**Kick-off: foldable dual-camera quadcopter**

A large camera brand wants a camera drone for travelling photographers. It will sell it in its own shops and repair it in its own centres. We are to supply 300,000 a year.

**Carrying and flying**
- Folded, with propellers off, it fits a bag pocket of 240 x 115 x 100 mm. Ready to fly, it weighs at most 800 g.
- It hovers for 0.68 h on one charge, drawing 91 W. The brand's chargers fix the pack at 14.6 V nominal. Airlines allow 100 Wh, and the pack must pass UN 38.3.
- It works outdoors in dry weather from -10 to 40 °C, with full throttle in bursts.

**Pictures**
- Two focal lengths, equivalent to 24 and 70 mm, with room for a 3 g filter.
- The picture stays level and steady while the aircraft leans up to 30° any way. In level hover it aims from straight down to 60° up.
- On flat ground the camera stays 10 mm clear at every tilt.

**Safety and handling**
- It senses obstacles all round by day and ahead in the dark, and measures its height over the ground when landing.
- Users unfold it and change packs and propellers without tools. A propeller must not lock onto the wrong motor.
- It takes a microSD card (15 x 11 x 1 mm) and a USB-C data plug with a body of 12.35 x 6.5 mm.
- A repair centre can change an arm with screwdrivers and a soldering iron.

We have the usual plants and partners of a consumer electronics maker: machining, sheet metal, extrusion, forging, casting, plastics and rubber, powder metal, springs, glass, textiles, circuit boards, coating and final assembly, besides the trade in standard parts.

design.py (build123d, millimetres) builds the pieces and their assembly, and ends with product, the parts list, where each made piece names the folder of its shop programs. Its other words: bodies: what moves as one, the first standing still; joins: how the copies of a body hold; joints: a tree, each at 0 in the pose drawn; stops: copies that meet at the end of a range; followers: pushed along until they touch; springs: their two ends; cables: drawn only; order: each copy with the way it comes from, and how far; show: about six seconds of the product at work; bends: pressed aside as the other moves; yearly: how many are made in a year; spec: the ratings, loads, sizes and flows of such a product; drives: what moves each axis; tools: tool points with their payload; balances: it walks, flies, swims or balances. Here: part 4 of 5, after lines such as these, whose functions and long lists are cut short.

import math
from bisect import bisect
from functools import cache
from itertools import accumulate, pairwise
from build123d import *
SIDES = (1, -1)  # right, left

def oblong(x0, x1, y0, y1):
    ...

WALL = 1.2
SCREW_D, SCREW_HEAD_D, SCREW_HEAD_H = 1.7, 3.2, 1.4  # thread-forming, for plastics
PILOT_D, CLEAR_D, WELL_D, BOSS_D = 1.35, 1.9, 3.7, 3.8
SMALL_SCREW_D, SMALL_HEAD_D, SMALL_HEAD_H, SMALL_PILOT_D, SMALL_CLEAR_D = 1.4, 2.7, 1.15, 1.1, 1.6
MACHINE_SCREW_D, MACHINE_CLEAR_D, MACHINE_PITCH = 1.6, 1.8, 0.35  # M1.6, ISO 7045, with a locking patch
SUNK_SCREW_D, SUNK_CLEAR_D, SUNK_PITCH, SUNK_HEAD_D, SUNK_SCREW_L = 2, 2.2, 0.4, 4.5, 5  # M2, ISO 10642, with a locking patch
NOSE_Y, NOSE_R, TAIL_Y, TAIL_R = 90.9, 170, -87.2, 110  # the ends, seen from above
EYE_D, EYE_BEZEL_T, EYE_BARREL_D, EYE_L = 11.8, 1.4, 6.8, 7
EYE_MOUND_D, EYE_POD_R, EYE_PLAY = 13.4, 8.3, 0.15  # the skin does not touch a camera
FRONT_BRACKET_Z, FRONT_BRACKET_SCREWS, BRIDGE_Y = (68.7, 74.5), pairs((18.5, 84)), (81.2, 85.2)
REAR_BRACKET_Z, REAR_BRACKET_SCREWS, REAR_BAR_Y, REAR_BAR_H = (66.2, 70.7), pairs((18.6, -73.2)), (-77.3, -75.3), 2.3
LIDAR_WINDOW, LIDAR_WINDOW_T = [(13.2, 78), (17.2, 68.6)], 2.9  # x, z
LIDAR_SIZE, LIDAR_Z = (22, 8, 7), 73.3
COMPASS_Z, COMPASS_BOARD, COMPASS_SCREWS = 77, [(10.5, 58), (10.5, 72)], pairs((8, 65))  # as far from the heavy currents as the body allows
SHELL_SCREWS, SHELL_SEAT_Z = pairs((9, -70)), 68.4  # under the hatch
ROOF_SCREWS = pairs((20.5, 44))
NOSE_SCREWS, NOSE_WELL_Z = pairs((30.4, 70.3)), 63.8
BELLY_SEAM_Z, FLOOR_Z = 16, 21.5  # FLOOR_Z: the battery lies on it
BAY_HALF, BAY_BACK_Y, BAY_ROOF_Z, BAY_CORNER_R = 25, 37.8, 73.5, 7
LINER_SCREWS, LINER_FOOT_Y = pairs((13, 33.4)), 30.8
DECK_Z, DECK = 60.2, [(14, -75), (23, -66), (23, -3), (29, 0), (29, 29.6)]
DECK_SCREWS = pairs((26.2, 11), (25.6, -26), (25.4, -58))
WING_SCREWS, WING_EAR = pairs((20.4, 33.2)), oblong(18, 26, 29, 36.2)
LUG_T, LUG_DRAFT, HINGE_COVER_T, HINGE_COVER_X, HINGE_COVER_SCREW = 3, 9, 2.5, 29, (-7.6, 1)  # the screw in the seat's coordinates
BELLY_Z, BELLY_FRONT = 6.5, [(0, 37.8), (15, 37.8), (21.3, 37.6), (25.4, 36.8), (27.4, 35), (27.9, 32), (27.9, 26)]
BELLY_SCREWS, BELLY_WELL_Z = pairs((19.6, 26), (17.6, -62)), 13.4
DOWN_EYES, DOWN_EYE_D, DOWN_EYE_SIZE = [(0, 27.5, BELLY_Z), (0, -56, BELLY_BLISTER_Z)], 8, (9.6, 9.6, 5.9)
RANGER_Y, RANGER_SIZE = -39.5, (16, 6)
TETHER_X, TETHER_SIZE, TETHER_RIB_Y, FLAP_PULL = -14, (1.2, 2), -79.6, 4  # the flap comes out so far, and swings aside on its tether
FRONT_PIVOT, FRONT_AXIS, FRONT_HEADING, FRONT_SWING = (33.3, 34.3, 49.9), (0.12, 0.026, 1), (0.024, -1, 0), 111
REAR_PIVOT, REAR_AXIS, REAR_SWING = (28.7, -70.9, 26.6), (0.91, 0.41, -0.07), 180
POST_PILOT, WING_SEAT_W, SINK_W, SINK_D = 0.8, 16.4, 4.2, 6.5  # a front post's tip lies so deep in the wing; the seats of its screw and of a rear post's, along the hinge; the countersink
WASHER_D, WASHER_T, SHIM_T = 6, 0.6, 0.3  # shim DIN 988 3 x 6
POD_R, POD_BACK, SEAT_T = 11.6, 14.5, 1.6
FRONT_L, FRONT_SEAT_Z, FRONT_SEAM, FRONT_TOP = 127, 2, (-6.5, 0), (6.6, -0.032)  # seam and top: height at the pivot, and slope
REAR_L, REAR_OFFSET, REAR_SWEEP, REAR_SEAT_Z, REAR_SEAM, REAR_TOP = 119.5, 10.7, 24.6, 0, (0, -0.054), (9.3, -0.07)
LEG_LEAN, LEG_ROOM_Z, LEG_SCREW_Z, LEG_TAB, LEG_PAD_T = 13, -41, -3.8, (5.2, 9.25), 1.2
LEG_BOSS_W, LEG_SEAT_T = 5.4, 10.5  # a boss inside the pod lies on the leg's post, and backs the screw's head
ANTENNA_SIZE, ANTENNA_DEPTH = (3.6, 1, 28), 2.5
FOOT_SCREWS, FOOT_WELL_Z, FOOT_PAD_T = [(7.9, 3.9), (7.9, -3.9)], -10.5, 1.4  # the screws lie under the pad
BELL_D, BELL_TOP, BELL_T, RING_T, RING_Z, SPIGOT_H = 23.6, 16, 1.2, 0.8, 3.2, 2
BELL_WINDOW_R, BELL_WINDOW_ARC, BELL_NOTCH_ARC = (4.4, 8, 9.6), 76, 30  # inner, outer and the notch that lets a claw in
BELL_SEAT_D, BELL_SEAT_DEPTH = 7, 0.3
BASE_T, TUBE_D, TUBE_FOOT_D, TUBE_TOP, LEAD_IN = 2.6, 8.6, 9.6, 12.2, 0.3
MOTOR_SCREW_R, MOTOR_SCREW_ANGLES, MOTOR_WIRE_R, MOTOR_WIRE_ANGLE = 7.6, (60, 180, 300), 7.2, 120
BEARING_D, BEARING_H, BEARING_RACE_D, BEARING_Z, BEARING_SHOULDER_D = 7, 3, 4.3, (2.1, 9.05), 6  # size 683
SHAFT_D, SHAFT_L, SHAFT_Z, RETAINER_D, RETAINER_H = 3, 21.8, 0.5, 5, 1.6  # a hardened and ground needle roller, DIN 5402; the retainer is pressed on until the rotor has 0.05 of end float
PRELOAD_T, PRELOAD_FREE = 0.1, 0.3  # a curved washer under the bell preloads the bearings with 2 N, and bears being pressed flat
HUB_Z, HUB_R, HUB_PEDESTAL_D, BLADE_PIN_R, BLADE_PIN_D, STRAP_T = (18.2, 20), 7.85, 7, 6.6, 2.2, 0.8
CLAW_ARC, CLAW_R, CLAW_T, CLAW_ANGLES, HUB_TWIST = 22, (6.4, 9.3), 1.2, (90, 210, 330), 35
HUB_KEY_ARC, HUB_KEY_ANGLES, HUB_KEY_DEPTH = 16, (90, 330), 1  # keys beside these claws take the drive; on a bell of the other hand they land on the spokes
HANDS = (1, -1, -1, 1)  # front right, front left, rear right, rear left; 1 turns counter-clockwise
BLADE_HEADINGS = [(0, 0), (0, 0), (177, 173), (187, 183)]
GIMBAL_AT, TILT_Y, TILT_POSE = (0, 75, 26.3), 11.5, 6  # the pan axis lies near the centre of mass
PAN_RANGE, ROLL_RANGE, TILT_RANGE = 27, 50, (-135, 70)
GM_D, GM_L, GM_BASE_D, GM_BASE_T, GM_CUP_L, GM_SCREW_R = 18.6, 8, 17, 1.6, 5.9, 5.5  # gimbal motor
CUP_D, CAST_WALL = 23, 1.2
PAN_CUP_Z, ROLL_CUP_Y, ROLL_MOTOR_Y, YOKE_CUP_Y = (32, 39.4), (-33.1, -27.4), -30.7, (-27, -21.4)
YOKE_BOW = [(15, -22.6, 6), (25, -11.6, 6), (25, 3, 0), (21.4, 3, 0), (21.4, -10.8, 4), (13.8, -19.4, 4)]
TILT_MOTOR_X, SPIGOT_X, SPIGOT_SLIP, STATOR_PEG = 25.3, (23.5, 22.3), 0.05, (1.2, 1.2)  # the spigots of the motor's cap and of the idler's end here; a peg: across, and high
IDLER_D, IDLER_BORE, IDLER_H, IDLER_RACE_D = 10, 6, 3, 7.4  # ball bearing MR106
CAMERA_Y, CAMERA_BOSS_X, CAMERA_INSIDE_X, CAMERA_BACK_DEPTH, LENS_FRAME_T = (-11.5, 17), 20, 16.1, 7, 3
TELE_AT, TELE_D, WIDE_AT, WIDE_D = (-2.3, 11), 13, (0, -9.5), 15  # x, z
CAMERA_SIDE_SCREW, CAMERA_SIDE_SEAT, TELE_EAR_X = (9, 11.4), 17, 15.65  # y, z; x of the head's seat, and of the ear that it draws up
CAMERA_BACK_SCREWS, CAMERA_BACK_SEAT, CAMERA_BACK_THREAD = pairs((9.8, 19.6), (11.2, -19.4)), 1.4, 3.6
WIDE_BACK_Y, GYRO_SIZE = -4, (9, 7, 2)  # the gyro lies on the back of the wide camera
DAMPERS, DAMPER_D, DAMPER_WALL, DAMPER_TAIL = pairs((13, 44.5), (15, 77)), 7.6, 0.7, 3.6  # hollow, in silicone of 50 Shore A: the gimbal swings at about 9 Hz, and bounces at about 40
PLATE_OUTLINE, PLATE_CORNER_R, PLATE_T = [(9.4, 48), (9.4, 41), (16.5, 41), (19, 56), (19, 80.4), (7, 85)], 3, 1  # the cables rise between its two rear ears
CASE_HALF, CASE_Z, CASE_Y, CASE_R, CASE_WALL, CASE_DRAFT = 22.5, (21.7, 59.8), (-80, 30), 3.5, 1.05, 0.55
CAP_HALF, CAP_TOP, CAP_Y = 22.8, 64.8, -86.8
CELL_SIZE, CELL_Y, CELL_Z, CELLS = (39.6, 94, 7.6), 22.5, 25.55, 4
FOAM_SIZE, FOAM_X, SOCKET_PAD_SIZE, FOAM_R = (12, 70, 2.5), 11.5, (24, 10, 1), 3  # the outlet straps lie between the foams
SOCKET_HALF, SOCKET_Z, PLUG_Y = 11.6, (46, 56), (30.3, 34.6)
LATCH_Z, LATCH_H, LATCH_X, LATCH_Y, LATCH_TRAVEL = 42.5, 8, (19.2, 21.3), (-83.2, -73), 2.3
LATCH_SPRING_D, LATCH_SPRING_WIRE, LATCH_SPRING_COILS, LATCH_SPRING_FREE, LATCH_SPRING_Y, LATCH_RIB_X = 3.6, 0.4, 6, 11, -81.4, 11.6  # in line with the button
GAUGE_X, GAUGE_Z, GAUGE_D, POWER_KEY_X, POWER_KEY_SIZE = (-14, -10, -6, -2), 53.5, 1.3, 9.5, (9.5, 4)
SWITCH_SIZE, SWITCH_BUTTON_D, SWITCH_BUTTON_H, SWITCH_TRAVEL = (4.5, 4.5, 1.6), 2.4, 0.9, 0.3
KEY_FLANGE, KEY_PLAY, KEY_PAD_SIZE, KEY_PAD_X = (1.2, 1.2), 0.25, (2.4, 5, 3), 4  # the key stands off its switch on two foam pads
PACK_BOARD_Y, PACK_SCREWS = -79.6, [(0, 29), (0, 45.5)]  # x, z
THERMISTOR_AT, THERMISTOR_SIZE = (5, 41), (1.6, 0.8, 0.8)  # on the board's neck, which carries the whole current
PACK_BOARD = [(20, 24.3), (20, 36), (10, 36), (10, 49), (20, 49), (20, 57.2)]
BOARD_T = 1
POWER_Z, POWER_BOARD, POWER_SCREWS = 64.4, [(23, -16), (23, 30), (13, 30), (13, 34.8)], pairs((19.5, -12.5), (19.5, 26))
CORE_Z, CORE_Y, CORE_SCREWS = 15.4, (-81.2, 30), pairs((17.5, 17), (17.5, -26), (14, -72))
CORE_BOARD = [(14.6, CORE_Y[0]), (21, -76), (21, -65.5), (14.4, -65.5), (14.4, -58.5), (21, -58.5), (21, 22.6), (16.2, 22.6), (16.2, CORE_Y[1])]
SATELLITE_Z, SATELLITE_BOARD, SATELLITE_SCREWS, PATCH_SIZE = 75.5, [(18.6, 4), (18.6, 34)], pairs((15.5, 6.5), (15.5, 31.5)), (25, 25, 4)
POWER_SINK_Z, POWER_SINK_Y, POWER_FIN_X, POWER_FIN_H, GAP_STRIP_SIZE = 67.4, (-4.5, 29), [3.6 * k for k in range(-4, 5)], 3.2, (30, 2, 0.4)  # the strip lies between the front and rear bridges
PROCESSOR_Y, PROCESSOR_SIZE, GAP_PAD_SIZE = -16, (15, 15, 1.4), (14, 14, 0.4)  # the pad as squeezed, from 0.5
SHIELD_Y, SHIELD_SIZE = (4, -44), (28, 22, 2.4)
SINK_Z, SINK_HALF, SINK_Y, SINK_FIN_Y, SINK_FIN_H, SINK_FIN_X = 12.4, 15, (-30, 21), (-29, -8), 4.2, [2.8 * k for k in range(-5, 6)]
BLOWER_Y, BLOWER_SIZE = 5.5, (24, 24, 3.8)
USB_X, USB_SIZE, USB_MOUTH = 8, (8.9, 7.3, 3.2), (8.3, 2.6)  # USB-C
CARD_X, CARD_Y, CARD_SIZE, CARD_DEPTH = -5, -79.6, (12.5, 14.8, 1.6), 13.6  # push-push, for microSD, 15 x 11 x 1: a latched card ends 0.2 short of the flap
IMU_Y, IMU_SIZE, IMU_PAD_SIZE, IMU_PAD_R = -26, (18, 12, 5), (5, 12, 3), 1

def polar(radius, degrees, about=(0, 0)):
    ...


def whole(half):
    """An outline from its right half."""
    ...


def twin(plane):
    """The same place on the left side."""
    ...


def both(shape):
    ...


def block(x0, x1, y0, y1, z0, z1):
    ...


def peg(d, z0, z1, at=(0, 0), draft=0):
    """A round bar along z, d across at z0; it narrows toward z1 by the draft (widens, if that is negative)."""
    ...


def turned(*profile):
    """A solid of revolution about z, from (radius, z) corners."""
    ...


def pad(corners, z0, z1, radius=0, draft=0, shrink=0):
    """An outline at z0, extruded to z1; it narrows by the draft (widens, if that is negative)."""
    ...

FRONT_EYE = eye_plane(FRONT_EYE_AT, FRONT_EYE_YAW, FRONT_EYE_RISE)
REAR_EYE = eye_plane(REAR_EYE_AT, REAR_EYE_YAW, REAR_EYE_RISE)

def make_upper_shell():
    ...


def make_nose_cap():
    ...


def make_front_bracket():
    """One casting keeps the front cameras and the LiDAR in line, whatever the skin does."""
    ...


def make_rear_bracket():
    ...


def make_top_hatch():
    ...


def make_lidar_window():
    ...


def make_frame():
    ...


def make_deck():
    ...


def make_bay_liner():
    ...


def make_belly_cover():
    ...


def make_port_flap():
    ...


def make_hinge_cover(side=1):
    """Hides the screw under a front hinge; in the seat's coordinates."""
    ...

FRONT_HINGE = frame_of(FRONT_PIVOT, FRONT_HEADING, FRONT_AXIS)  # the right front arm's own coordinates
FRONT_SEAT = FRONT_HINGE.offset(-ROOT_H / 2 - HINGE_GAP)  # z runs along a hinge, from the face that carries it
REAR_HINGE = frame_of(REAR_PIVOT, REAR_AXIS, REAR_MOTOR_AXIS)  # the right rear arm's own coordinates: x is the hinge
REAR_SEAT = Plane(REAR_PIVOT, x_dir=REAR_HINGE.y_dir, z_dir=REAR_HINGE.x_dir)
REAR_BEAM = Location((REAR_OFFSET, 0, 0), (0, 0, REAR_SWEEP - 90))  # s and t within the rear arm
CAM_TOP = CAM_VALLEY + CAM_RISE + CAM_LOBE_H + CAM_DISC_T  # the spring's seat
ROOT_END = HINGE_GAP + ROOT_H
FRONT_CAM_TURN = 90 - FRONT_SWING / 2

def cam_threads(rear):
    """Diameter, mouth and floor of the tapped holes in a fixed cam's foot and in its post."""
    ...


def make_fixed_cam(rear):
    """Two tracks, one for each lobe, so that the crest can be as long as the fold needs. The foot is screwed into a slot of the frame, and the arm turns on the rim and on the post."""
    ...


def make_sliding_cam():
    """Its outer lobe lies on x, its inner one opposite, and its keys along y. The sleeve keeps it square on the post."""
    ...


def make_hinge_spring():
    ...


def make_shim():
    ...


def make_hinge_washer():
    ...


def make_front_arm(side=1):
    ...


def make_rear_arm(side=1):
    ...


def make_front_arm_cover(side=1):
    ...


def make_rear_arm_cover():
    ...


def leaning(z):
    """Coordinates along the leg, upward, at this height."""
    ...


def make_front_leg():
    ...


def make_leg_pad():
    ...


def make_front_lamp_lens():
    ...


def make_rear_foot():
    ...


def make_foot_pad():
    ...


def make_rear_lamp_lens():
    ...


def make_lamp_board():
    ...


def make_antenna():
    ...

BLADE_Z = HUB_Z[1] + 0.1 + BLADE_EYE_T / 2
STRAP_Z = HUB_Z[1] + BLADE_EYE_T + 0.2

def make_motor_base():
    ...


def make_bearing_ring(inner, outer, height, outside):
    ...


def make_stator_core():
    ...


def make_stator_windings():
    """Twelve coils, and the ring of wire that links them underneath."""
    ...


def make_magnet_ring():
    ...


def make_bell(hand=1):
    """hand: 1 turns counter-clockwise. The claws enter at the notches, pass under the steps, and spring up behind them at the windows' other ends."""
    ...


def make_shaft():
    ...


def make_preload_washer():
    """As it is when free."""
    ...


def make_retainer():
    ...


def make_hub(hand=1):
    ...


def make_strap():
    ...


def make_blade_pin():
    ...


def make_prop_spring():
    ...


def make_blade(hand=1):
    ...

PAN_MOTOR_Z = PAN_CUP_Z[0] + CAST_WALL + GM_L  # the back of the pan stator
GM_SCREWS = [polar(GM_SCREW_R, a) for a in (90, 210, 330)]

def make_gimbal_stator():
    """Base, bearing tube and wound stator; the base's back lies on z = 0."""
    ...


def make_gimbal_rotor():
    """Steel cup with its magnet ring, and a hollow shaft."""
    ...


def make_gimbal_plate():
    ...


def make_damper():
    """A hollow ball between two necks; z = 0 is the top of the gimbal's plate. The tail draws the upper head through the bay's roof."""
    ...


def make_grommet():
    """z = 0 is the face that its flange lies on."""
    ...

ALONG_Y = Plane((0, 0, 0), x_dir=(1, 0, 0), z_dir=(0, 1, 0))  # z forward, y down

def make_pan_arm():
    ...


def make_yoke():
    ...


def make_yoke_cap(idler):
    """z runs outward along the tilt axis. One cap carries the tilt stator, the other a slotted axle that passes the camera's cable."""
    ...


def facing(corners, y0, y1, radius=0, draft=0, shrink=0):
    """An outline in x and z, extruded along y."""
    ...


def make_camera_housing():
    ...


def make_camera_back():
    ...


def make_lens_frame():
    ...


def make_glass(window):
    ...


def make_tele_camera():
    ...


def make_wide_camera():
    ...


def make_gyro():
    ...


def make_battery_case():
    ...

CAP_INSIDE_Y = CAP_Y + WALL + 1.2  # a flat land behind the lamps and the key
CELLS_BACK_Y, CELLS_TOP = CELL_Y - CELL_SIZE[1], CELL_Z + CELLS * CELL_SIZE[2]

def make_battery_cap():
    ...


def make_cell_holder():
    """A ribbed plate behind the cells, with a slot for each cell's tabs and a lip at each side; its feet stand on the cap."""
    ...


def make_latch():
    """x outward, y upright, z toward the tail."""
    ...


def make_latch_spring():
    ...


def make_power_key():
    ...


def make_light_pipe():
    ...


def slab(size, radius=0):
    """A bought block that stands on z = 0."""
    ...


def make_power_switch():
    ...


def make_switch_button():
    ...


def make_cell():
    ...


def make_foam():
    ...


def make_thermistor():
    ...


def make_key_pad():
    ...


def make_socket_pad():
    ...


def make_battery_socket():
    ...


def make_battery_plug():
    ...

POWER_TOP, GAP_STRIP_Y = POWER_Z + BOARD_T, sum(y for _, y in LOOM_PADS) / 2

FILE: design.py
def bare_board(corners, holes, thickness=BOARD_T, radius=1):
    with BuildPart() as board:
        add(pad(corners, 0, thickness, radius))
        for at in holes:
            add(peg(CLEAR_D, 0, thickness, at), mode=Mode.SUBTRACT)
    return board.part


def make_power_board():
    return bare_board(whole(POWER_BOARD), POWER_SCREWS)


def make_core_board():
    return bare_board(whole(CORE_BOARD), CORE_SCREWS)


def make_satellite_board():
    return bare_board(whole(SATELLITE_BOARD), SATELLITE_SCREWS)


def make_compass_board():
    return bare_board(whole(COMPASS_BOARD), COMPASS_SCREWS)


def make_pack_board():
    return bare_board(whole(PACK_BOARD), PACK_SCREWS)


def make_processor():
    return slab(PROCESSOR_SIZE)


def make_gap_pad():
    return slab(GAP_PAD_SIZE)


def make_patch_antenna():
    return slab(PATCH_SIZE, 3)


def make_inertial_module():
    return slab(IMU_SIZE, 1)


def make_inertial_pad():
    return slab(IMU_PAD_SIZE, IMU_PAD_R)


@cache
def make_heat_sink():
    """It is also the bracket of the sensors that look down."""
    top, ((_, fore, _), (_, aft, floor)), half = SINK_Z + CAST_WALL, DOWN_EYES, DOWN_EYE_SIZE[1] / 2
    with BuildPart() as sink:
        add([pad(oblong(-SINK_HALF, SINK_HALF, *SINK_Y), SINK_Z, top, 2), pad(oblong(-half - 0.6, half + 0.6, aft - half, fore + half), SINK_Z, top, 2)])
        add(both(pad(oblong(half - 3, half - 1.5, aft - half + 1, aft + half - 1), SINK_Z, floor + DOWN_EYE_SIZE[2], draft=2)))
        for x, y in CORE_SCREWS[:4:2]:
            add(both(pad(oblong(SINK_HALF - 4, x + 2.4, y - 2.4, y + 2.4), SINK_Z, top, 2.2) + peg(BOSS_D + 0.4, top, CORE_Z, (x, y), 3)))
        add([pad(oblong(x - 0.65, x + 0.65, *SINK_FIN_Y), SINK_Z, SINK_Z - SINK_FIN_H, draft=2) for x in SINK_FIN_X])
        add([peg(CLEAR_D, 0, 20, at) for at in CORE_SCREWS[:4]], mode=Mode.SUBTRACT)
    return sink.part


def make_gap_strip():
    return slab(GAP_STRIP_SIZE)


@cache
def make_power_sink():
    """A finned plate over the bridges; a rib takes the heat out of the board's copper."""
    top, (w, d, t), half = POWER_SINK_Z + CAST_WALL, GAP_STRIP_SIZE, POWER_FIN_X[-1] + 1
    with BuildPart() as sink:
        add(pad(oblong(-half, half, *POWER_SINK_Y), POWER_SINK_Z, top, 1, 2))
        for x, y in POWER_SCREWS[::2]:
            root = max(y, POWER_SINK_Y[0] + 1)
            arm = Pos((x + half - 2) / 2, (y + root) / 2) * Rot(0, 0, math.degrees(math.atan2(y - root, x - half + 2)))
            reach = math.dist((x, y), (half - 2, root)) / 2 + 2.3
            add(both(arm * pad(oblong(-reach, reach, -2.3, 2.3), POWER_SINK_Z, top, 2.2, 2) + peg(BOSS_D + 0.4, POWER_SINK_Z, POWER_TOP, (x, y), 3)))
        add(pad(oblong(-w / 2, w / 2, GAP_STRIP_Y - d / 2, GAP_STRIP_Y + d / 2), POWER_SINK_Z, POWER_TOP + t, draft=2))
        add([pad(oblong(x - 0.6, x + 0.6, POWER_SINK_Y[0] + 1, POWER_SINK_Y[1] - 1), top, top + POWER_FIN_H, draft=2) for x in POWER_FIN_X])
        add([peg(CLEAR_D, POWER_Z, top, at) for at in POWER_SCREWS], mode=Mode.SUBTRACT)
    return sink.part


@cache
def make_blower():
    w, d, h = BLOWER_SIZE
    with BuildPart() as blower:
        add(pad([(-w / 2, -d / 2, 0), (w / 2, -d / 2, 0), (w / 2, d / 2, 9), (-w / 2, d / 2, 9)], 0, h))
        add([peg(w - 3, 0.5, h - 0.5), peg(w - 8, 0, 1), block(-w / 2 + 1.6, w / 2 - 1.6, -d / 2, 0, 0.5, h - 0.5)], mode=Mode.SUBTRACT)
        add(peg(9, 0.6, h))
        with Locations((0, 0, h / 2)), PolarLocations(6.8, 15):
            Box(5.6, 0.4, h - 1.6, rotation=(0, 0, 15))
    return blower.part


def make_shield():
    w, d, h = SHIELD_SIZE
    with BuildPart() as can:
        add(slab(SHIELD_SIZE, 1))
        add(slab((w - 0.4, d - 0.4, h - 0.2), 0.8), mode=Mode.SUBTRACT)
    return can.part


def make_usb_socket():
    w, d, h = USB_SIZE
    with BuildPart() as socket:
        add(facing(oblong(-w / 2, w / 2, 0, h), 0, d, 1.3))
        add(facing(oblong(-USB_MOUTH[0] / 2, USB_MOUTH[0] / 2, (h - USB_MOUTH[1]) / 2, (h + USB_MOUTH[1]) / 2), 0, 6.2, 1.1) - facing(oblong(-3.35, 3.35, h / 2 - 0.35, h / 2 + 0.35), 1.6, 6.3), mode=Mode.SUBTRACT)
    return socket.part


def make_card_socket():
    w, d, h = CARD_SIZE
    with BuildPart() as socket:
        add(block(-w / 2, w / 2, 0, d, 0, h))
        add(block(-5.6, 5.6, 0, CARD_DEPTH, 0.3, h - 0.25), mode=Mode.SUBTRACT)
    return socket.part


@cache
def make_corner_camera():
    """A fisheye: z is its line of sight, z = 0 the back of its bezel."""
    r = EYE_D / 2
    with BuildPart() as camera:
        with BuildSketch(Plane.XZ):
            with BuildLine():
                Polyline((r - 1.5, EYE_BEZEL_T - 0.2), (r - 1.2, EYE_BEZEL_T), (r - 0.4, EYE_BEZEL_T), (r, EYE_BEZEL_T - 0.5), (r, 0), (EYE_BARREL_D / 2, 0), (EYE_BARREL_D / 2, -EYE_L + 1), (0, -EYE_L + 1), (0, EYE_BEZEL_T + 1.3))
                TangentArc((0, EYE_BEZEL_T + 1.3), (r - 1.5, EYE_BEZEL_T - 0.2), tangent=(1, 0))
            make_face()
        revolve(axis=Axis.Z)
    return camera.part


def make_down_camera():
    (w, d, h), r, neck = DOWN_EYE_SIZE, DOWN_EYE_D / 2 - EYE_PLAY, WALL + EYE_PLAY
    with BuildPart() as camera:
        add([slab((w, d, h - neck), 1.5).moved(Location((0, 0, neck))), turned((0, 0), (2.4, 0.5), (r - 1, 0.1), (r, 0.1), (r, neck), (0, neck))])
    return camera.part


def make_rangefinder():
    (w, d), neck = RANGER_SIZE, WALL + EYE_PLAY
    with BuildPart() as unit:
        add([slab((w - 2 * EYE_PLAY, d - 2 * EYE_PLAY, neck), 2), slab((w + 2, d + 1.6, SINK_Z - BELLY_Z - neck), 1).moved(Location((0, 0, neck)))])
        with GridLocations(5, 0, 3, 1):
            Cylinder(1.8, 0.6, mode=Mode.SUBTRACT)
    return unit.part


def make_lidar():
    w, d, h = LIDAR_SIZE
    with BuildPart() as unit:
        add(facing(oblong(-w / 2, w / 2, -h / 2, h / 2), 0, -d, 1))
        add([Plane.XZ * peg(h - 1.6, 0, 1.2, (x, 0), 20) for x in (-w / 4, w / 4)], mode=Mode.SUBTRACT)
    return unit.part


@cache
def make_screw(length, d=SCREW_D):
    """A pan head with a cross recess; the shank points to -z."""
    r, machine = d / 2, d == MACHINE_SCREW_D
    rim, head = (SMALL_HEAD_D / 2, SMALL_HEAD_H) if d == SMALL_SCREW_D else (SCREW_HEAD_D / 2, SCREW_HEAD_H - 0.1 * machine)
    tip = [(r, 0.2 - length), (r - 0.2, -length)] if machine else [(r, 0.8 * d - length), (0.15, -length)]
    with BuildPart() as screw:
        add(turned((0, head), (0.66 * rim, head), (rim, 0.53 * head), (rim, 0), (r, 0), *tip, (0, -length)))
        with Locations((0, 0, head)):
            Box(rim, 0.35, head, mode=Mode.SUBTRACT)
            Box(0.35, rim, head, mode=Mode.SUBTRACT)
    return screw.part


def make_sunk_screw():
    """A countersunk head with a hexagon socket; z = 0 is its top."""
    r, rim = SUNK_SCREW_D / 2, SUNK_HEAD_D / 2
    with BuildPart() as screw:
        add(turned((0, 0), (rim, 0), (r, r - rim), (r, 0.2 - SUNK_SCREW_L), (r - 0.2, -SUNK_SCREW_L), (0, -SUNK_SCREW_L)))
        with BuildSketch():
            RegularPolygon(0.65, 6, major_radius=False)
        extrude(amount=-0.75, mode=Mode.SUBTRACT)
    return screw.part


# ---------------------------------------------------------------- places


def mates(*places):
    """Each place on the right, and then its twin on the left."""
    planes = [place if isinstance(place, Plane) else Plane(place) for place in places]
    return [side.location for plane in planes for side in (plane, twin(plane))]


def downward(spots, z):
    return [Pos(*spot, z) for spot in spots]


def upward(spots, z):
    return [Pos(*spot, z) * Rot(180, 0, 0) for spot in spots]


def each(places, *within):
    return [place * spot for place in places for spot in within]


def up(z):
    return Pos(0, 0, z)


HERE = Pos(0, 0, 0)
FRONT_ARMS, REAR_ARMS, REAR_BEAMS = mates(FRONT_HINGE), mates(REAR_HINGE), mates(REAR_HINGE.location * REAR_BEAM)
FRONT_SEATS, REAR_SEATS = mates(FRONT_SEAT), mates(REAR_SEAT)
SEATS = FRONT_SEATS + REAR_SEATS
FIXED_CAMS = mates(FRONT_SEAT.location * Rot(0, 0, 90), REAR_SEAT)
SLIDING_CAMS = mates(FRONT_SEAT.location * Rot(0, 0, FRONT_CAM_TURN), REAR_SEAT.location * Rot(0, 0, REAR_SWING / 2))
LEGS, FEET = each(FRONT_ARMS, Pos(FRONT_L, 0, 0)), each(REAR_BEAMS, Pos(REAR_L, 0, 0))
MOTORS = each(LEGS, up(FRONT_SEAT_Z)) + each(FEET, up(REAR_SEAT_Z))
ROTORS = each(MOTORS, Rot(0, 0, 90))
BLADES = [motor * Pos(0, way * BLADE_PIN_R, BLADE_Z) * Rot(0, 0, heading) for motor, headings in zip(MOTORS, BLADE_HEADINGS) for way, heading in zip(SIDES, headings)]
BLADE_HANDS = [hand for hand in HANDS for _ in SIDES]

GIMBAL = Pos(*GIMBAL_AT)
CAMERA = GIMBAL * Pos(0, TILT_Y, 0) * Rot(TILT_POSE, 0, 0)
YOKE_CAPS = mates(GIMBAL * Pos(0, TILT_Y, 0) * Plane.YZ.location)
GIMBAL_MOTORS = [GIMBAL * up(PAN_MOTOR_Z) * Rot(180, 0, 0), GIMBAL * ALONG_Y.offset(ROLL_MOTOR_Y).location, YOKE_CAPS[0] * up(TILT_MOTOR_X) * Rot(180, 0, 0)]
GROMMETS = [GIMBAL * Plane.XZ.offset(-ROLL_CUP_Y[0]).location, GIMBAL * ALONG_Y.offset(YOKE_BOW[-1][1]).location]
PLATE_Z = GIMBAL_AT[2] + PAN_MOTOR_Z
IDLER = YOKE_CAPS[1] * up(CAMERA_BOSS_X - IDLER_H)

EYES, LIDAR_Y = mates(FRONT_EYE.offset(EYE_PLAY / 2), REAR_EYE.offset(EYE_PLAY / 2)), NOSE_Y - LIDAR_WINDOW_T - EYE_PLAY
DECK_TOP = DECK_Z + WALL
PACK_BOARD_AT = Plane.XZ.offset(-PACK_BOARD_Y).location
CELLS_MIDDLE_Y = CELL_Y - CELL_SIZE[1] / 2

SCREWS = {  # where each screw's head bears, by what it holds
    "hinge cover": mates(FRONT_SEAT.location * upward([HINGE_COVER_SCREW], -LUG_T - 1)[0]),
    "front cam": each(FRONT_SEATS, *upward([(0, 0)], -LUG_T)),
    "front post": each(FRONT_SEATS, up(WING_SEAT_W)),
    "rear cam": each(REAR_SEATS, *upward([(0, 0)], -SINK_W)),
    "rear post": each(REAR_SEATS, up(ROOT_END + WASHER_T)),
    "leg": each(LEGS, *(Pos(0, way * LEG_SEAT_T, LEG_SCREW_Z) * Rot(-90 * way, 0, 0) for way in SIDES)),
    "deck": downward(DECK_SCREWS + WING_SCREWS, DECK_TOP),
    "power sink": downward(POWER_SCREWS, POWER_SINK_Z + CAST_WALL),
    "shell": downward(SHELL_SCREWS, SHELL_SEAT_Z + WALL),
    "liner": downward(LINER_SCREWS, FLOOR_Z + WALL),
    "roof": upward(ROOF_SCREWS, BAY_ROOF_Z),
    "satellite board": upward(SATELLITE_SCREWS, SATELLITE_Z),
    "compass board": upward(COMPASS_SCREWS, COMPASS_Z),
    "front bracket": upward(FRONT_BRACKET_SCREWS, FRONT_BRACKET_Z[1] - CAST_WALL),
    "rear bracket": upward(REAR_BRACKET_SCREWS, REAR_BRACKET_Z[0]),
    "nose": upward(NOSE_SCREWS, NOSE_WELL_Z),
    "belly": upward(BELLY_SCREWS, BELLY_WELL_Z),
    "core board": upward(CORE_SCREWS[4:], CORE_Z),
    "pack board": each([PACK_BOARD_AT], *upward(PACK_SCREWS, 0)),
    "heat sink": upward(CORE_SCREWS[:4], SINK_Z),
    "foot": each(FEET, *upward(FOOT_SCREWS, FOOT_WELL_Z)),
    "pan motor": each(GIMBAL_MOTORS[:1], *upward(GM_SCREWS, -PLATE_T)),
    "motor": each(MOTORS, *upward([polar(MOTOR_SCREW_R, a) for a in MOTOR_SCREW_ANGLES], -SEAT_T)),
    "roll motor": each(GIMBAL_MOTORS[1:2], *upward(GM_SCREWS, ROLL_CUP_Y[0] - ROLL_MOTOR_Y)),
    "camera back": each([CAMERA * Plane.XZ.location], *downward(CAMERA_BACK_SCREWS, CAMERA_BACK_SEAT - CAMERA_Y[0])),
    "camera side": mates(CAMERA * Plane.YZ.location * Pos(*CAMERA_SIDE_SCREW, CAMERA_SIDE_SEAT))}
SCREW_USES = {
    "Short screw": ["hinge cover"],
    "Screw": ["leg", "deck", "shell", "liner", "roof", "satellite board", "compass board", "front bracket", "rear bracket", "nose", "belly", "core board", "pack board"],
    "Long screw": ["heat sink", "power sink", "foot"],
    "Countersunk screw": ["rear cam"],
    "Short machine screw": ["pan motor", "rear post"],
    "Machine screw": ["motor", "roll motor", "camera back", "camera side", "front cam", "front post"]}


def screw_places(name):
    return [place for use in SCREW_USES[name] for place in SCREWS[use]]


if __name__ == "__main__":
    assembly = Compound(children=[
        HERE * make_frame(),  # Frame-1
        HERE * make_deck(),  # Deck-1
        HERE * make_upper_shell(),  # Upper shell-1
        HERE * make_nose_cap(),  # Nose cap-1
        HERE * make_top_hatch(),  # Top hatch-1
        HERE * make_front_bracket(),  # Front bracket-1
        HERE * make_rear_bracket(),  # Rear bracket-1
        HERE * make_lidar_window(),  # LiDAR window-1
        HERE * make_bay_liner(),  # Bay liner-1
        HERE * make_belly_cover(),  # Belly cover-1
        HERE * make_port_flap(),  # Port flap-1
        FRONT_SEATS[0] * make_hinge_cover(1),  # Right hinge cover-1
        FRONT_SEATS[1] * make_hinge_cover(-1),  # Left hinge cover-1
        *[place * make_fixed_cam(False) for place in FIXED_CAMS[:2]],  # Front fixed cam
        *[place * make_fixed_cam(True) for place in FIXED_CAMS[2:]],  # Rear fixed cam
        *[place * make_sliding_cam() for place in SLIDING_CAMS],  # Sliding cam
        *[place * up(CAM_TOP) * make_hinge_spring() for place in SLIDING_CAMS],  # Hinge spring
        *[place * up(ROOT_END) * make_shim() for place in FRONT_SEATS],  # Shim
        *[place * up(ROOT_END) * make_hinge_washer() for place in REAR_SEATS],  # Hinge washer
        FRONT_ARMS[0] * make_front_arm(1),  # Right front arm-1
        FRONT_ARMS[1] * make_front_arm(-1),  # Left front arm-1
        REAR_ARMS[0] * make_rear_arm(1),  # Right rear arm-1
        REAR_ARMS[1] * make_rear_arm(-1),  # Left rear arm-1
        FRONT_ARMS[0] * make_front_arm_cover(1),  # Right front arm cover-1
        FRONT_ARMS[1] * make_front_arm_cover(-1),  # Left front arm cover-1
        *[place * make_rear_arm_cover() for place in REAR_BEAMS],  # Rear arm cover
        *[place * make_front_leg() for place in LEGS],  # Leg
        *[place * make_leg_pad() for place in LEGS],  # Leg pad
        *[place * make_front_lamp_lens() for place in LEGS],  # Front lamp lens
        *[place * leaning(LEG_ROOM_Z).location * up(-ANTENNA_DEPTH) * make_antenna() for place in LEGS],  # Antenna
        *[place * make_rear_foot() for place in FEET],  # Foot
        *[place * make_foot_pad() for place in FEET],  # Foot pad
        *[place * make_rear_lamp_lens() for place in FEET],  # Rear lamp lens
        *[place * up(-SEAT_T) * Rot(180, 0, 0) * make_lamp_board() for place in MOTORS],  # Lamp board
        *[place * make_motor_base() for place in MOTORS],  # Motor base
        *[place * make_bearing_ring(BEARING_RACE_D + 0.4, BEARING_D, BEARING_H, True) for place in each(MOTORS, *map(up, BEARING_Z))],  # Bearing outer ring
        *[place * make_bearing_ring(SHAFT_D, BEARING_RACE_D, BEARING_H, False) for place in each(MOTORS, *map(up, BEARING_Z))],  # Bearing inner ring
        *[place * make_stator_core() for place in MOTORS],  # Stator
        *[place * make_stator_windings() for place in MOTORS],  # Stator windings
        *[place * make_magnet_ring() for place in ROTORS],  # Magnet ring
        *[place * make_bell(1) for place, hand in zip(ROTORS, HANDS) if hand > 0],  # Bell A
        *[place * make_bell(-1) for place, hand in zip(ROTORS, HANDS) if hand < 0],  # Bell B
        *[place * up(SHAFT_Z) * make_shaft() for place in ROTORS],  # Motor shaft
        *[place * up(SHAFT_Z) * make_retainer() for place in ROTORS],  # Retainer
        *[place * up(BEARING_Z[1] + BEARING_H) * make_preload_washer() for place in ROTORS],  # Preload washer
        *[place * up(BELL_TOP - BELL_SEAT_DEPTH) * make_prop_spring() for place in ROTORS],  # Propeller spring
        *[place * make_hub(1) for place, hand in zip(ROTORS, HANDS) if hand > 0],  # Hub A
        *[place * make_hub(-1) for place, hand in zip(ROTORS, HANDS) if hand < 0],  # Hub B
        *[place * up(STRAP_Z) * make_strap() for place in ROTORS],  # Hub strap
        *[place * make_blade_pin() for place in each(MOTORS, *(Pos(0, way * BLADE_PIN_R, STRAP_Z) for way in SIDES))],  # Blade pin
        *[place * make_blade(1) for place, hand in zip(BLADES, BLADE_HANDS) if hand > 0],  # Blade A
        *[place * make_blade(-1) for place, hand in zip(BLADES, BLADE_HANDS) if hand < 0],  # Blade B
        up(PLATE_Z) * make_gimbal_plate(),  # Gimbal plate-1
        *[place * make_damper() for place in downward(DAMPERS, PLATE_Z + PLATE_T)],  # Damper
        *[place * make_gimbal_stator() for place in GIMBAL_MOTORS],  # Gimbal stator
        *[place * make_gimbal_rotor() for place in GIMBAL_MOTORS],  # Gimbal rotor
        GIMBAL * make_pan_arm(),  # Pan arm-1
        GIMBAL * make_yoke(),  # Yoke-1
        *[place * make_grommet() for place in GROMMETS],  # Cable grommet
        YOKE_CAPS[0] * make_yoke_cap(False),  # Motor cap-1
        YOKE_CAPS[1] * make_yoke_cap(True),  # Idler cap-1
        IDLER * make_bearing_ring(IDLER_BORE, IDLER_RACE_D, IDLER_H, False),  # Idler inner ring-1
        IDLER * make_bearing_ring(IDLER_RACE_D + 0.4, IDLER_D, IDLER_H, True),  # Idler outer ring-1
        CAMERA * make_camera_housing(),  # Camera housing-1
        CAMERA * make_camera_back(),  # Camera back-1
        CAMERA * make_lens_frame(),  # Lens frame-1
        CAMERA * make_glass(0),  # Tele glass-1
        CAMERA * make_glass(1),  # Wide glass-1
        CAMERA * make_tele_camera(),  # Tele camera-1
        CAMERA * make_wide_camera(),  # Wide camera-1
        CAMERA * Plane.XZ.location * Pos(*WIDE_AT, -WIDE_BACK_Y) * make_gyro(),  # Camera gyro-1
        HERE * make_battery_case(),  # Battery case-1
        HERE * make_battery_cap(),  # Battery cap-1
        *[Pos(0, CELL_Y, CELL_Z + k * CELL_SIZE[2]) * make_cell() for k in range(CELLS)],  # Cell
        *[Pos(side * FOAM_X, CELLS_MIDDLE_Y, z) * make_foam() for z in (CELL_Z - FOAM_SIZE[2], CELLS_TOP) for side in SIDES],  # Cell foam
        HERE * make_cell_holder(),  # Cell holder-1
        *[place * make_latch() for place in mates(Plane.XZ.shift_origin((0, 0, LATCH_Z)))],  # Latch
        *[place * make_latch_spring() for place in mates(Pos(LATCH_RIB_X, LATCH_SPRING_Y, LATCH_Z) * Plane.YZ.location)],  # Latch spring
        HERE * make_power_key(),  # Power key-1
        PACK_BOARD_AT * Pos(POWER_KEY_X, GAUGE_Z, BOARD_T) * make_power_switch(),  # Power switch-1
        PACK_BOARD_AT * Pos(POWER_KEY_X, GAUGE_Z, BOARD_T) * make_switch_button(),  # Switch button-1
        *[PACK_BOARD_AT * Pos(POWER_KEY_X + side * KEY_PAD_X, GAUGE_Z, BOARD_T) * make_key_pad() for side in SIDES],  # Key pad
        HERE * make_light_pipe(),  # Light pipe-1
        PACK_BOARD_AT * make_pack_board(),  # Pack board-1
        PACK_BOARD_AT * Pos(*THERMISTOR_AT, BOARD_T) * make_thermistor(),  # Thermistor-1
        HERE * make_battery_socket(),  # Battery socket-1
        ALONG_Y.location * Pos(0, -sum(SOCKET_Z) / 2, CELL_Y) * make_socket_pad(),  # Socket pad-1
        HERE * make_battery_plug(),  # Battery plug-1
        up(POWER_Z) * make_power_board(),  # Power board-1
        Pos(0, GAP_STRIP_Y, POWER_TOP) * make_gap_strip(),  # Gap strip-1
        HERE * make_power_sink(),  # Power sink-1
        up(CORE_Z) * make_core_board(),  # Core board-1
        up(SATELLITE_Z) * make_satellite_board(),  # Satellite board-1
        up(COMPASS_Z) * make_compass_board(),  # Compass board-1
        Pos(0, (SATELLITE_BOARD[0][1] + SATELLITE_BOARD[1][1]) / 2, SATELLITE_Z + BOARD_T) * make_patch_antenna(),  # Patch antenna-1
        Pos(0, PROCESSOR_Y, CORE_Z - PROCESSOR_SIZE[2]) * make_processor(),  # Processor-1
        *[Pos(0, y, CORE_Z + BOARD_T) * make_shield() for y in SHIELD_Y],  # Shield can
        Pos(0, PROCESSOR_Y, SINK_Z + CAST_WALL) * make_gap_pad(),  # Gap pad-1
        HERE * make_heat_sink(),  # Heat sink-1
        Pos(0, BLOWER_Y, SINK_Z - BLOWER_SIZE[2]) * make_blower(),  # Blower-1
        Pos(USB_X, CORE_Y[0], CORE_Z - USB_SIZE[2]) * make_usb_socket(),  # USB socket-1
        Pos(CARD_X, CARD_Y, CORE_Z - CARD_SIZE[2]) * make_card_socket(),  # Card socket-1
        *[Pos(side * (IMU_SIZE[0] - IMU_PAD_SIZE[0]) / 2, IMU_Y, DECK_TOP) * make_inertial_pad() for side in SIDES],  # Inertial pad
        Pos(0, IMU_Y, DECK_TOP + IMU_PAD_SIZE[2]) * make_inertial_module(),  # Inertial module-1
        *[place * make_corner_camera() for place in EYES],  # Corner camera
        *[Pos(*at) * make_down_camera() for at in DOWN_EYES],  # Down camera
        Pos(0, RANGER_Y, BELLY_Z) * make_rangefinder(),  # Rangefinder-1
        Pos(0, LIDAR_Y, LIDAR_Z) * make_lidar(),  # LiDAR-1
        *[place * make_screw(4, SMALL_SCREW_D) for place in screw_places("Short screw")],  # Short screw
        *[place * make_screw(5) for place in screw_places("Screw")],  # Screw
        *[place * make_screw(8) for place in screw_places("Long screw")],  # Long screw
        *[place * make_sunk_screw() for place in screw_places("Countersunk screw")],  # Countersunk screw
        *[place * make_screw(3, MACHINE_SCREW_D) for place in screw_places("Short machine screw")],  # Short machine screw
        *[place * make_screw(4, MACHINE_SCREW_D) for place in screw_places("Machine screw")],  # Machine screw
    ])


# ---------------------------------------------------------------- the product

ARMS = ["right front", "left front", "right rear", "left rear"]
GREY, DARK, BLACK = "#84878c plastic", "#3a3b3e plastic", "#1c1c1e plastic"
COATED, PAINTED = "#38393c paint", "#333436 paint"


def xyz(vector):
    return [round(v, 4) for v in vector]


def spot(place, *at):
    return xyz((place * Pos(*at)).position)


def axis(place, times=1):
    return xyz(Plane(place).z_dir * times)


def copies(name, numbers):
    return [f"{name}-{n}" for n in (range(1, numbers + 1) if isinstance(numbers, int) else numbers)]


def of_arm(k):
    """The copies that belong to one arm."""
    n, side, front = k + 1, ("Right", "Left")[k % 2], k < 2
    pair, letter, own = k % 2 + 1, "A" if HANDS[k] > 0 else "B", k // 2 + 1
    names = {name: f"{name}-{n}" for name in ("Sliding cam", "Lamp board", "Motor base", "Stator", "Stator windings", "Magnet ring",
                                              "Motor shaft", "Retainer", "Preload washer", "Propeller spring", "Hub strap")}
    names |= {name: copies(name, (2 * n - 1, 2 * n)) for name in ("Bearing outer ring", "Bearing inner ring", "Blade pin")}
    end = "Front" if front else "Rear"
    return names | {"arm": f"{side} {end.lower()} arm-1", "cover": f"{side} front arm cover-1" if front else f"Rear arm cover-{pair}", "Bell": f"Bell {letter}-{own}", "Hub": f"Hub {letter}-{own}",
                    "Blade": copies(f"Blade {letter}", (2 * own - 1, 2 * own)), "spring": f"Hinge spring-{n}", "Fixed cam": f"{end} fixed cam-{pair}", "washer": f"{'Shim' if front else 'Hinge washer'}-{pair}",
                    "cam screw": [screws(f"{end.lower()} cam")[pair - 1]], "post screw": [screws(f"{end.lower()} post")[pair - 1]],
                    "lens": f"{end} lamp lens-{pair}", "leg": f"{'Leg' if front else 'Foot'}-{pair}", "pad": f"{'Leg' if front else 'Foot'} pad-{pair}",
                    "antenna": [f"Antenna-{pair}"] * front, "motor screws": screws("motor")[3 * k:3 * n], "leg screws": screws("leg" if front else "foot")[2 * pair - 2:2 * pair]}


def screws(use):
    name, uses = next((name, uses) for name, uses in SCREW_USES.items() if use in uses)
    first = sum(len(SCREWS[earlier]) for earlier in uses[:uses.index(use)]) + 1
    return copies(name, range(first, first + len(SCREWS[use])))


def made(material, finish, *names, **more):
    return {name: {"folder": name.lower().replace(" ", "_"), "material": material, "finish": finish, **more} for name in names}


def bought(what, finish, material, grams, **more):
    return {"bought": what, "finish": finish, "material": material, "grams": grams, **more}


def tapped(*holes, d=MACHINE_SCREW_D):
    return [{"male": False, "d": d, "pitch": MACHINE_PITCH if d == MACHINE_SCREW_D else SUNK_PITCH, "from": list(a), "to": list(b)} for a, b in holes]


def post_threads(rear):
    return [thread for d, mouth, floor in cam_threads(rear) for thread in tapped(((0, 0, mouth), (0, 0, floor)), d=d)]


ROTOR_MOTOR = "brushless outrunner motor kit 2006, 12 slots 14 poles, 800 KV, 14.6 V 130 W"
GIMBAL_MOTOR = "gimbal motor 1503, brushless direct drive, hollow shaft, bearings and Hall sensors, 5 V 2.5 W"
TACT_SWITCH = "tact switch 4.5x4.5x1.6, 12 V 50 mA"
pieces = {
    **made("PC-ABS", GREY, "Upper shell", "Nose cap", "Top hatch", "Right hinge cover", "Left hinge cover"),
    **made("PC-ABS", BLACK, "Bay liner", "Lens frame"),
    **made("PC-ABS", "#55575b plastic", "Belly cover"),
    **made("PC", "#0c0c10 plastic", "LiDAR window"),
    **made("TPU", GREY, "Port flap"),
    **made("PA6-GF30", GREY, "Frame", "Deck", "Right front arm", "Left front arm", "Right rear arm", "Left rear arm", "Right front arm cover", "Left front arm cover", "Rear arm cover", "Leg", "Foot"),
    **made("rubber EPDM", "#6c6f74 rubber", "Leg pad", "Foot pad"),
    **made("rubber EPDM", "black rubber", "Cable grommet"),
    **made("PC", "clear", "Front lamp lens", "Rear lamp lens", "Light pipe"),
    **made("alloy steel 42CrMo4", "blackened steel", "Front fixed cam", threads=post_threads(False)),
    **made("alloy steel 42CrMo4", "blackened steel", "Rear fixed cam", threads=post_threads(True)),
    **made("alloy steel 42CrMo4", "blackened steel", "Sliding cam"),
    **made("spring steel", "steel", "Hinge spring", "Propeller spring", "Latch spring"),
    **made("aluminium A380", COATED, "Bell A", "Bell B"),
    **made("aluminium A380", COATED, "Motor base", threads=tapped(*(((*polar(MOTOR_SCREW_R, a), 0), (*polar(MOTOR_SCREW_R, a), BASE_T)) for a in MOTOR_SCREW_ANGLES))),
    **made("brass C360", "brass", "Retainer"),
    **made("PA6-GF30", DARK, "Hub A", "Hub B", "Blade A", "Blade B"),
    **made("stainless steel 304", "blackened steel", "Hub strap", "Hinge washer"),
    **made("stainless steel 304", "stainless steel", "Blade pin", set=True),
    **made("aluminium 5052-H32", "black anodised aluminium", "Gimbal plate"),
    **made("silicone", "black rubber", "Damper"),
    **made("aluminium A380", PAINTED, "Pan arm", "Yoke", "Motor cap", "Idler cap", "Camera back"),
    **made("aluminium A380", PAINTED, "Camera housing", threads=tapped(*(((x, CAMERA_Y[0], z), (x, CAMERA_Y[0] + CAMERA_BACK_THREAD, z)) for x, z in CAMERA_BACK_SCREWS))),
    **made("aluminium A380", "aluminium", "Heat sink", "Power sink", "Front bracket", "Rear bracket"),
    **made("PC V0", GREY, "Battery case", "Battery cap", "Latch", "Power key"),
    **made("PC V0", BLACK, "Cell holder"),
    **made("foam", "black foam", "Cell foam", "Socket pad", "Inertial pad", "Key pad"),
    **made("FR4", "green", "Power board", "Core board", "Satellite board", "Compass board", "Pack board", "Lamp board"),
    "Shim": bought("shim ring DIN 988 3x6x0.3", "steel", "spring steel", 0.05),
    "Preload washer": bought(f"curved spring washer 3.1x4.3x0.1, {PRELOAD_FREE} high, for bearing 683", "steel", "spring steel", 0.0055, flexible=True),
    "Bearing outer ring": {"bought": "BEARING 683"},
    "Bearing inner ring": {"bought": "BEARING 683"},
    "Idler outer ring": bought("ball bearing MR106 6x10x3", "steel", "bearing steel 100Cr6", 0.5),
    "Idler inner ring": bought("ball bearing MR106 6x10x3", "steel", "bearing steel 100Cr6", 0.3),
    "Stator": bought(ROTOR_MOTOR, "#4c5a4a paint", "electrical steel M270-35A", 5.5),
    "Stator windings": bought(ROTOR_MOTOR, "copper", "copper", 5),
    "Magnet ring": bought(ROTOR_MOTOR, COATED, "steel DC01", 7.5),
    "Motor shaft": bought(f"needle roller DIN 5402 {SHAFT_D}x{SHAFT_L}, 60 HRC, sorted 8 to 10 um under size", "steel", "bearing steel 100Cr6", 1.2),
    "Gimbal stator": bought(GIMBAL_MOTOR, PAINTED, "aluminium", 3.5, threads=tapped(*(((*at, 0), (*at, GM_BASE_T)) for at in GM_SCREWS))),
    "Gimbal rotor": bought(GIMBAL_MOTOR, PAINTED, "steel", 3.5),
    "Tele camera": bought("camera module 48 MP, 1/1.3 inch, 70 mm f/2.8, 5 V 1.5 W", "#101814 plastic", "glass", 10,
                          threads=tapped(*(((side * TELE_EAR_X, *CAMERA_SIDE_SCREW), (side * (TELE_EAR_X - 4), *CAMERA_SIDE_SCREW)) for side in SIDES))),
    "Wide camera": bought("camera module 50 MP, 1 inch, 24 mm f/1.8, 5 V 2 W", "#10141f plastic", "glass", 12),
    "Camera gyro": bought("six-axis inertial sensor module on a flex, I2C, 5 V 0.02 W", BLACK, "FR4", 0.3),
    "Tele glass": bought("coated cover glass 0.6", "clear", "glass", 0.4),
    "Wide glass": bought("coated cover glass 0.6", "clear", "glass", 0.7),
    "Corner camera": bought("fisheye vision camera module, 5 V 0.3 W", "#101012 plastic", "glass", 1.5),
    "Down camera": bought("vision camera module, 5 V 0.3 W", "#101012 plastic", "glass", 1),
    "Rangefinder": bought("infrared time-of-flight rangefinder with landing lamp, 5 V 1 W", "#181214 plastic", "PC", 1.5),
    "LiDAR": bought("forward LiDAR module, 5 V 1 W", BLACK, "PC", 3),
    "Antenna": bought("printed dipole antenna 2.4 and 5.8 GHz", "green", "FR4", 0.3),
    "Patch antenna": bought("ceramic patch antenna GNSS 25x25x4", "#d8cdb8 plastic", "ceramic", 9),
    "Inertial module": bought("inertial module, gyros, accelerometers and barometer, 5 V 0.2 W", "aluminium", "aluminium", 5),
    "Processor": bought("flight and image processor BGA 15x15, 5 W", BLACK, "epoxy", 0.8),
    "Gap pad": bought("self-adhesive thermal gap pad 14x14x0.5, 6 W/mK", "#7f9fc0 rubber", "silicone", 0.3),
    "Gap strip": bought("self-adhesive thermal gap pad 30x2x0.5, 6 W/mK", "#7f9fc0 rubber", "silicone", 0.1),
    "Shield can": bought("board shield can 28x22", "tin", "nickel silver", 1.4),
    "Blower": bought("blower fan 24x24x4, 5 V 0.5 W", BLACK, "PBT-GF30", 2.5),
    "USB socket": bought("USB-C socket", "stainless steel", "stainless steel", 0.6),
    "Card socket": bought("microSD socket", "stainless steel", "stainless steel", 0.3),
    "Cell": bought("lithium-ion pouch cell 3.65 V 4276 mAh", "aluminium", "lithium cell", 53),
    "Power switch": bought(TACT_SWITCH, "stainless steel", "stainless steel", 0.1),
    "Switch button": bought(TACT_SWITCH, "brass", "brass", 0.02),
    "Thermistor": bought("thermistor NTC 10 kohm, 0603", BLACK, "ceramic", 0.01),
    "Battery socket": bought("blade battery socket, 6 power and 2 signal ways, 40 A, with snap-in tongues", BLACK, "PBT-GF30", 2.5),
    "Battery plug": bought("blade battery plug, 6 power and 2 signal ways, 40 A", BLACK, "PBT-GF30", 4),
    "Short screw": {"bought": "TAPPING 1.4x4", "finish": "blackened steel"},
    "Screw": {"bought": "TAPPING 1.7x5", "finish": "blackened steel"},
    "Long screw": {"bought": "TAPPING 1.7x8", "finish": "blackened steel"},
    "Countersunk screw": {"bought": f"ISO10642 M{SUNK_SCREW_D}x{SUNK_SCREW_L}", "finish": "blackened steel"},
    "Short machine screw": {"bought": "ISO7045 M1.6x3", "finish": "blackened steel"},
    "Machine screw": {"bought": "ISO7045 M1.6x4", "finish": "blackened steel"}}

bodies = {
    "body": ["Frame-1"],
    "pan arm": ["Pan arm-1", "Gimbal rotor-1", "Gimbal stator-2", "Cable grommet-1", *screws("roll motor")],
    "yoke": ["Yoke-1", "Gimbal rotor-2", "Gimbal stator-3", "Motor cap-1", "Idler cap-1", "Idler inner ring-1", "Cable grommet-2"],
    "camera": ["Camera housing-1", "Camera back-1", "Lens frame-1", "Tele glass-1", "Wide glass-1", "Tele camera-1", "Wide camera-1", "Camera gyro-1", "Gimbal rotor-3", "Idler outer ring-1",
               *screws("camera back"), *screws("camera side")],
    "battery": ["Battery case-1", "Battery cap-1", *copies("Cell", CELLS), *copies("Cell foam", 4), "Cell holder-1", *copies("Latch spring", 2), "Socket pad-1", "Power switch-1", "Light pipe-1",
                *copies("Key pad", 2), "Pack board-1", "Thermistor-1", "Battery socket-1", *screws("pack board")],
    "right latch": ["Latch-1"], "left latch": ["Latch-2"], "power key": ["Power key-1"], "switch button": ["Switch button-1"], "port flap": ["Port flap-1"]}

joins = [
    ["Top hatch-1", "Upper shell-1", "snap"], ["Lens frame-1", "Camera housing-1", "snap"], ["Battery cap-1", "Battery case-1", "weld"], ["Battery socket-1", "Battery case-1", "snap"],
    ["Cable grommet-1", "Pan arm-1", "press"], ["Cable grommet-2", "Yoke-1", "press"],
    *([damper, holder, "snap"] for damper in copies("Damper", len(DAMPERS)) for holder in ("Bay liner-1", "Gimbal plate-1")),
    *([part, "Core board-1", "solder"] for part in ("Processor-1", *copies("Shield can", 2), "USB socket-1", "Card socket-1")),
    ["Patch antenna-1", "Satellite board-1", "solder"], ["Battery plug-1", "Power board-1", "solder"], ["Power switch-1", "Pack board-1", "solder"], ["Thermistor-1", "Pack board-1", "solder"],
    *([part, holder, "glue"] for holder, parts in {
        "Nose cap-1": ["LiDAR window-1"], "Front bracket-1": ["LiDAR-1", *copies("Corner camera", 2)], "Rear bracket-1": copies("Corner camera", (3, 4)), "Power sink-1": ["Gap strip-1"],
        "Heat sink-1": ["Blower-1", "Gap pad-1", *copies("Down camera", 2), "Rangefinder-1"], "Deck-1": copies("Inertial pad", 2), "Inertial module-1": copies("Inertial pad", 2),
        "Pan arm-1": ["Gimbal rotor-1"], "Yoke-1": ["Gimbal rotor-2", "Motor cap-1", "Idler cap-1"], "Motor cap-1": ["Gimbal stator-3"], "Idler cap-1": ["Idler inner ring-1"],
        "Pack board-1": copies("Key pad", 2), "Camera housing-1": ["Gimbal rotor-3", "Idler outer ring-1", "Wide camera-1"], "Wide camera-1": ["Camera gyro-1"], "Lens frame-1": ["Tele glass-1", "Wide glass-1"],
        "Battery socket-1": ["Socket pad-1"], "Battery cap-1": ["Light pipe-1"],
        "Cell-1": [*copies("Cell foam", 2), "Cell holder-1"], f"Cell-{CELLS}": [*copies("Cell foam", (3, 4)), "Socket pad-1"]}.items() for part in parts),
    *([lower, upper, "glue"] for lower, upper in pairwise(copies("Cell", CELLS)))]

FRONT_OUT = {f"{name} fold": FRONT_SWING for name in ARMS[:2]}
REAR_OUT = {f"{name} fold": REAR_SWING for name in ARMS[2:]}
BLADES_OUT = {f"{name} blade {j + 1}": (90 * way - heading + 180) % 360 - 180 for name, headings in zip(ARMS, BLADE_HEADINGS) for j, (way, heading) in enumerate(zip(SIDES, headings))}
TILT_AT, KEY_TRAVEL, LOCK_SWING = spot(CAMERA, 0, 0, 0), KEY_PLAY + SWITCH_TRAVEL, BELL_WINDOW_ARC - CLAW_ARC - HUB_KEY_ARC

joints = [
    {"name": "pan", "type": "hinge", "on": "body", "moves": "pan arm", "at": list(GIMBAL_AT), "axis": [0, 0, 1], "range": [-PAN_RANGE, PAN_RANGE], "after": FRONT_OUT | REAR_OUT, "lifted": True},
    {"name": "roll", "type": "hinge", "on": "pan arm", "moves": "yoke", "at": list(GIMBAL_AT), "axis": [0, 1, 0], "range": [-ROLL_RANGE, ROLL_RANGE], "after": FRONT_OUT | REAR_OUT, "lifted": True},
    {"name": "tilt", "type": "hinge", "on": "yoke", "moves": "camera", "at": TILT_AT, "axis": [1, 0, 0], "range": [end - TILT_POSE for end in TILT_RANGE], "lifted": True},
    {"name": "battery slide", "type": "slide", "on": "body", "moves": "battery", "at": [0, 0, LATCH_Z], "axis": [0, -1, 0], "range": [0, CASE_Y[1] - CAP_Y], "comes_out": True,
     "after": {"right latch": LATCH_TRAVEL, "left latch": LATCH_TRAVEL}, "holds_by": ["Latch-1", "Frame-1"]},
    {"name": "power key", "type": "slide", "on": "battery", "moves": "power key", "at": [POWER_KEY_X, CAP_INSIDE_Y, GAUGE_Z], "axis": [0, 1, 0], "range": [0, KEY_TRAVEL]},
    {"name": "switch button", "type": "slide", "on": "battery", "moves": "switch button", "at": [POWER_KEY_X, PACK_BOARD_Y - BOARD_T, GAUGE_Z], "axis": [0, 1, 0], "range": [0, SWITCH_TRAVEL]},
    {"name": "port flap", "type": "slide", "on": "body", "moves": "port flap", "at": [USB_X, CORE_Y[0], CORE_Z - USB_SIZE[2] / 2], "axis": [0, -1, 0], "range": [0, FLAP_PULL],
     "loose": True}]  # it sticks by its bung, and then swings aside on its tether
stops = [{"joint": "battery slide", "at": 0, "between": ["Battery case-1", "Frame-1"]}, {"joint": "power key", "at": 0, "between": ["Power key-1", "Battery cap-1"]},
         {"joint": "power key", "at": KEY_TRAVEL, "between": ["Power key-1", "Switch button-1"]}, {"joint": "switch button", "at": SWITCH_TRAVEL, "between": ["Switch button-1", "Power switch-1"]},
         {"joint": "port flap", "at": 0, "between": ["Port flap-1", "USB socket-1"]}, {"joint": "port flap", "at": FLAP_PULL, "between": ["Port flap-1", "Belly cover-1"]},
         *({"joint": joint["name"], "at": end, "between": pair} for joint, pair in zip(joints, (["Pan arm-1", "Gimbal plate-1"], ["Yoke-1", "Pan arm-1"], ["Camera housing-1", "Idler cap-1"]))
           for end in joint["range"])]
springs, followers = [], [{"joint": "switch button", "between": ["Switch button-1", "Power key-1"], "toward": -1}]
drives = [{"joint": joint, "by": [f"Gimbal stator-{n}", f"Gimbal rotor-{n}"], "rated": 0.012, "peak": 0.02, "speed": 100} for n, joint in enumerate(("pan", "roll", "tilt"), 1)]

for n, (name, side) in enumerate(zip(("right latch", "left latch"), SIDES), 1):
    joints.append({"name": name, "type": "slide", "on": "battery", "moves": name, "at": [side * LATCH_X[1], LATCH_SPRING_Y, LATCH_Z], "axis": [-side, 0, 0], "range": [0, LATCH_TRAVEL]})
    stops += [{"joint": name, "at": end, "between": [f"Latch-{n}", "Battery cap-1"]} for end in (0, LATCH_TRAVEL)]
    springs.append({"copy": f"Latch spring-{n}", "from": ["battery", [side * LATCH_RIB_X, LATCH_SPRING_Y, LATCH_Z]], "to": [name, [side * LATCH_X[0], LATCH_SPRING_Y, LATCH_Z]]})
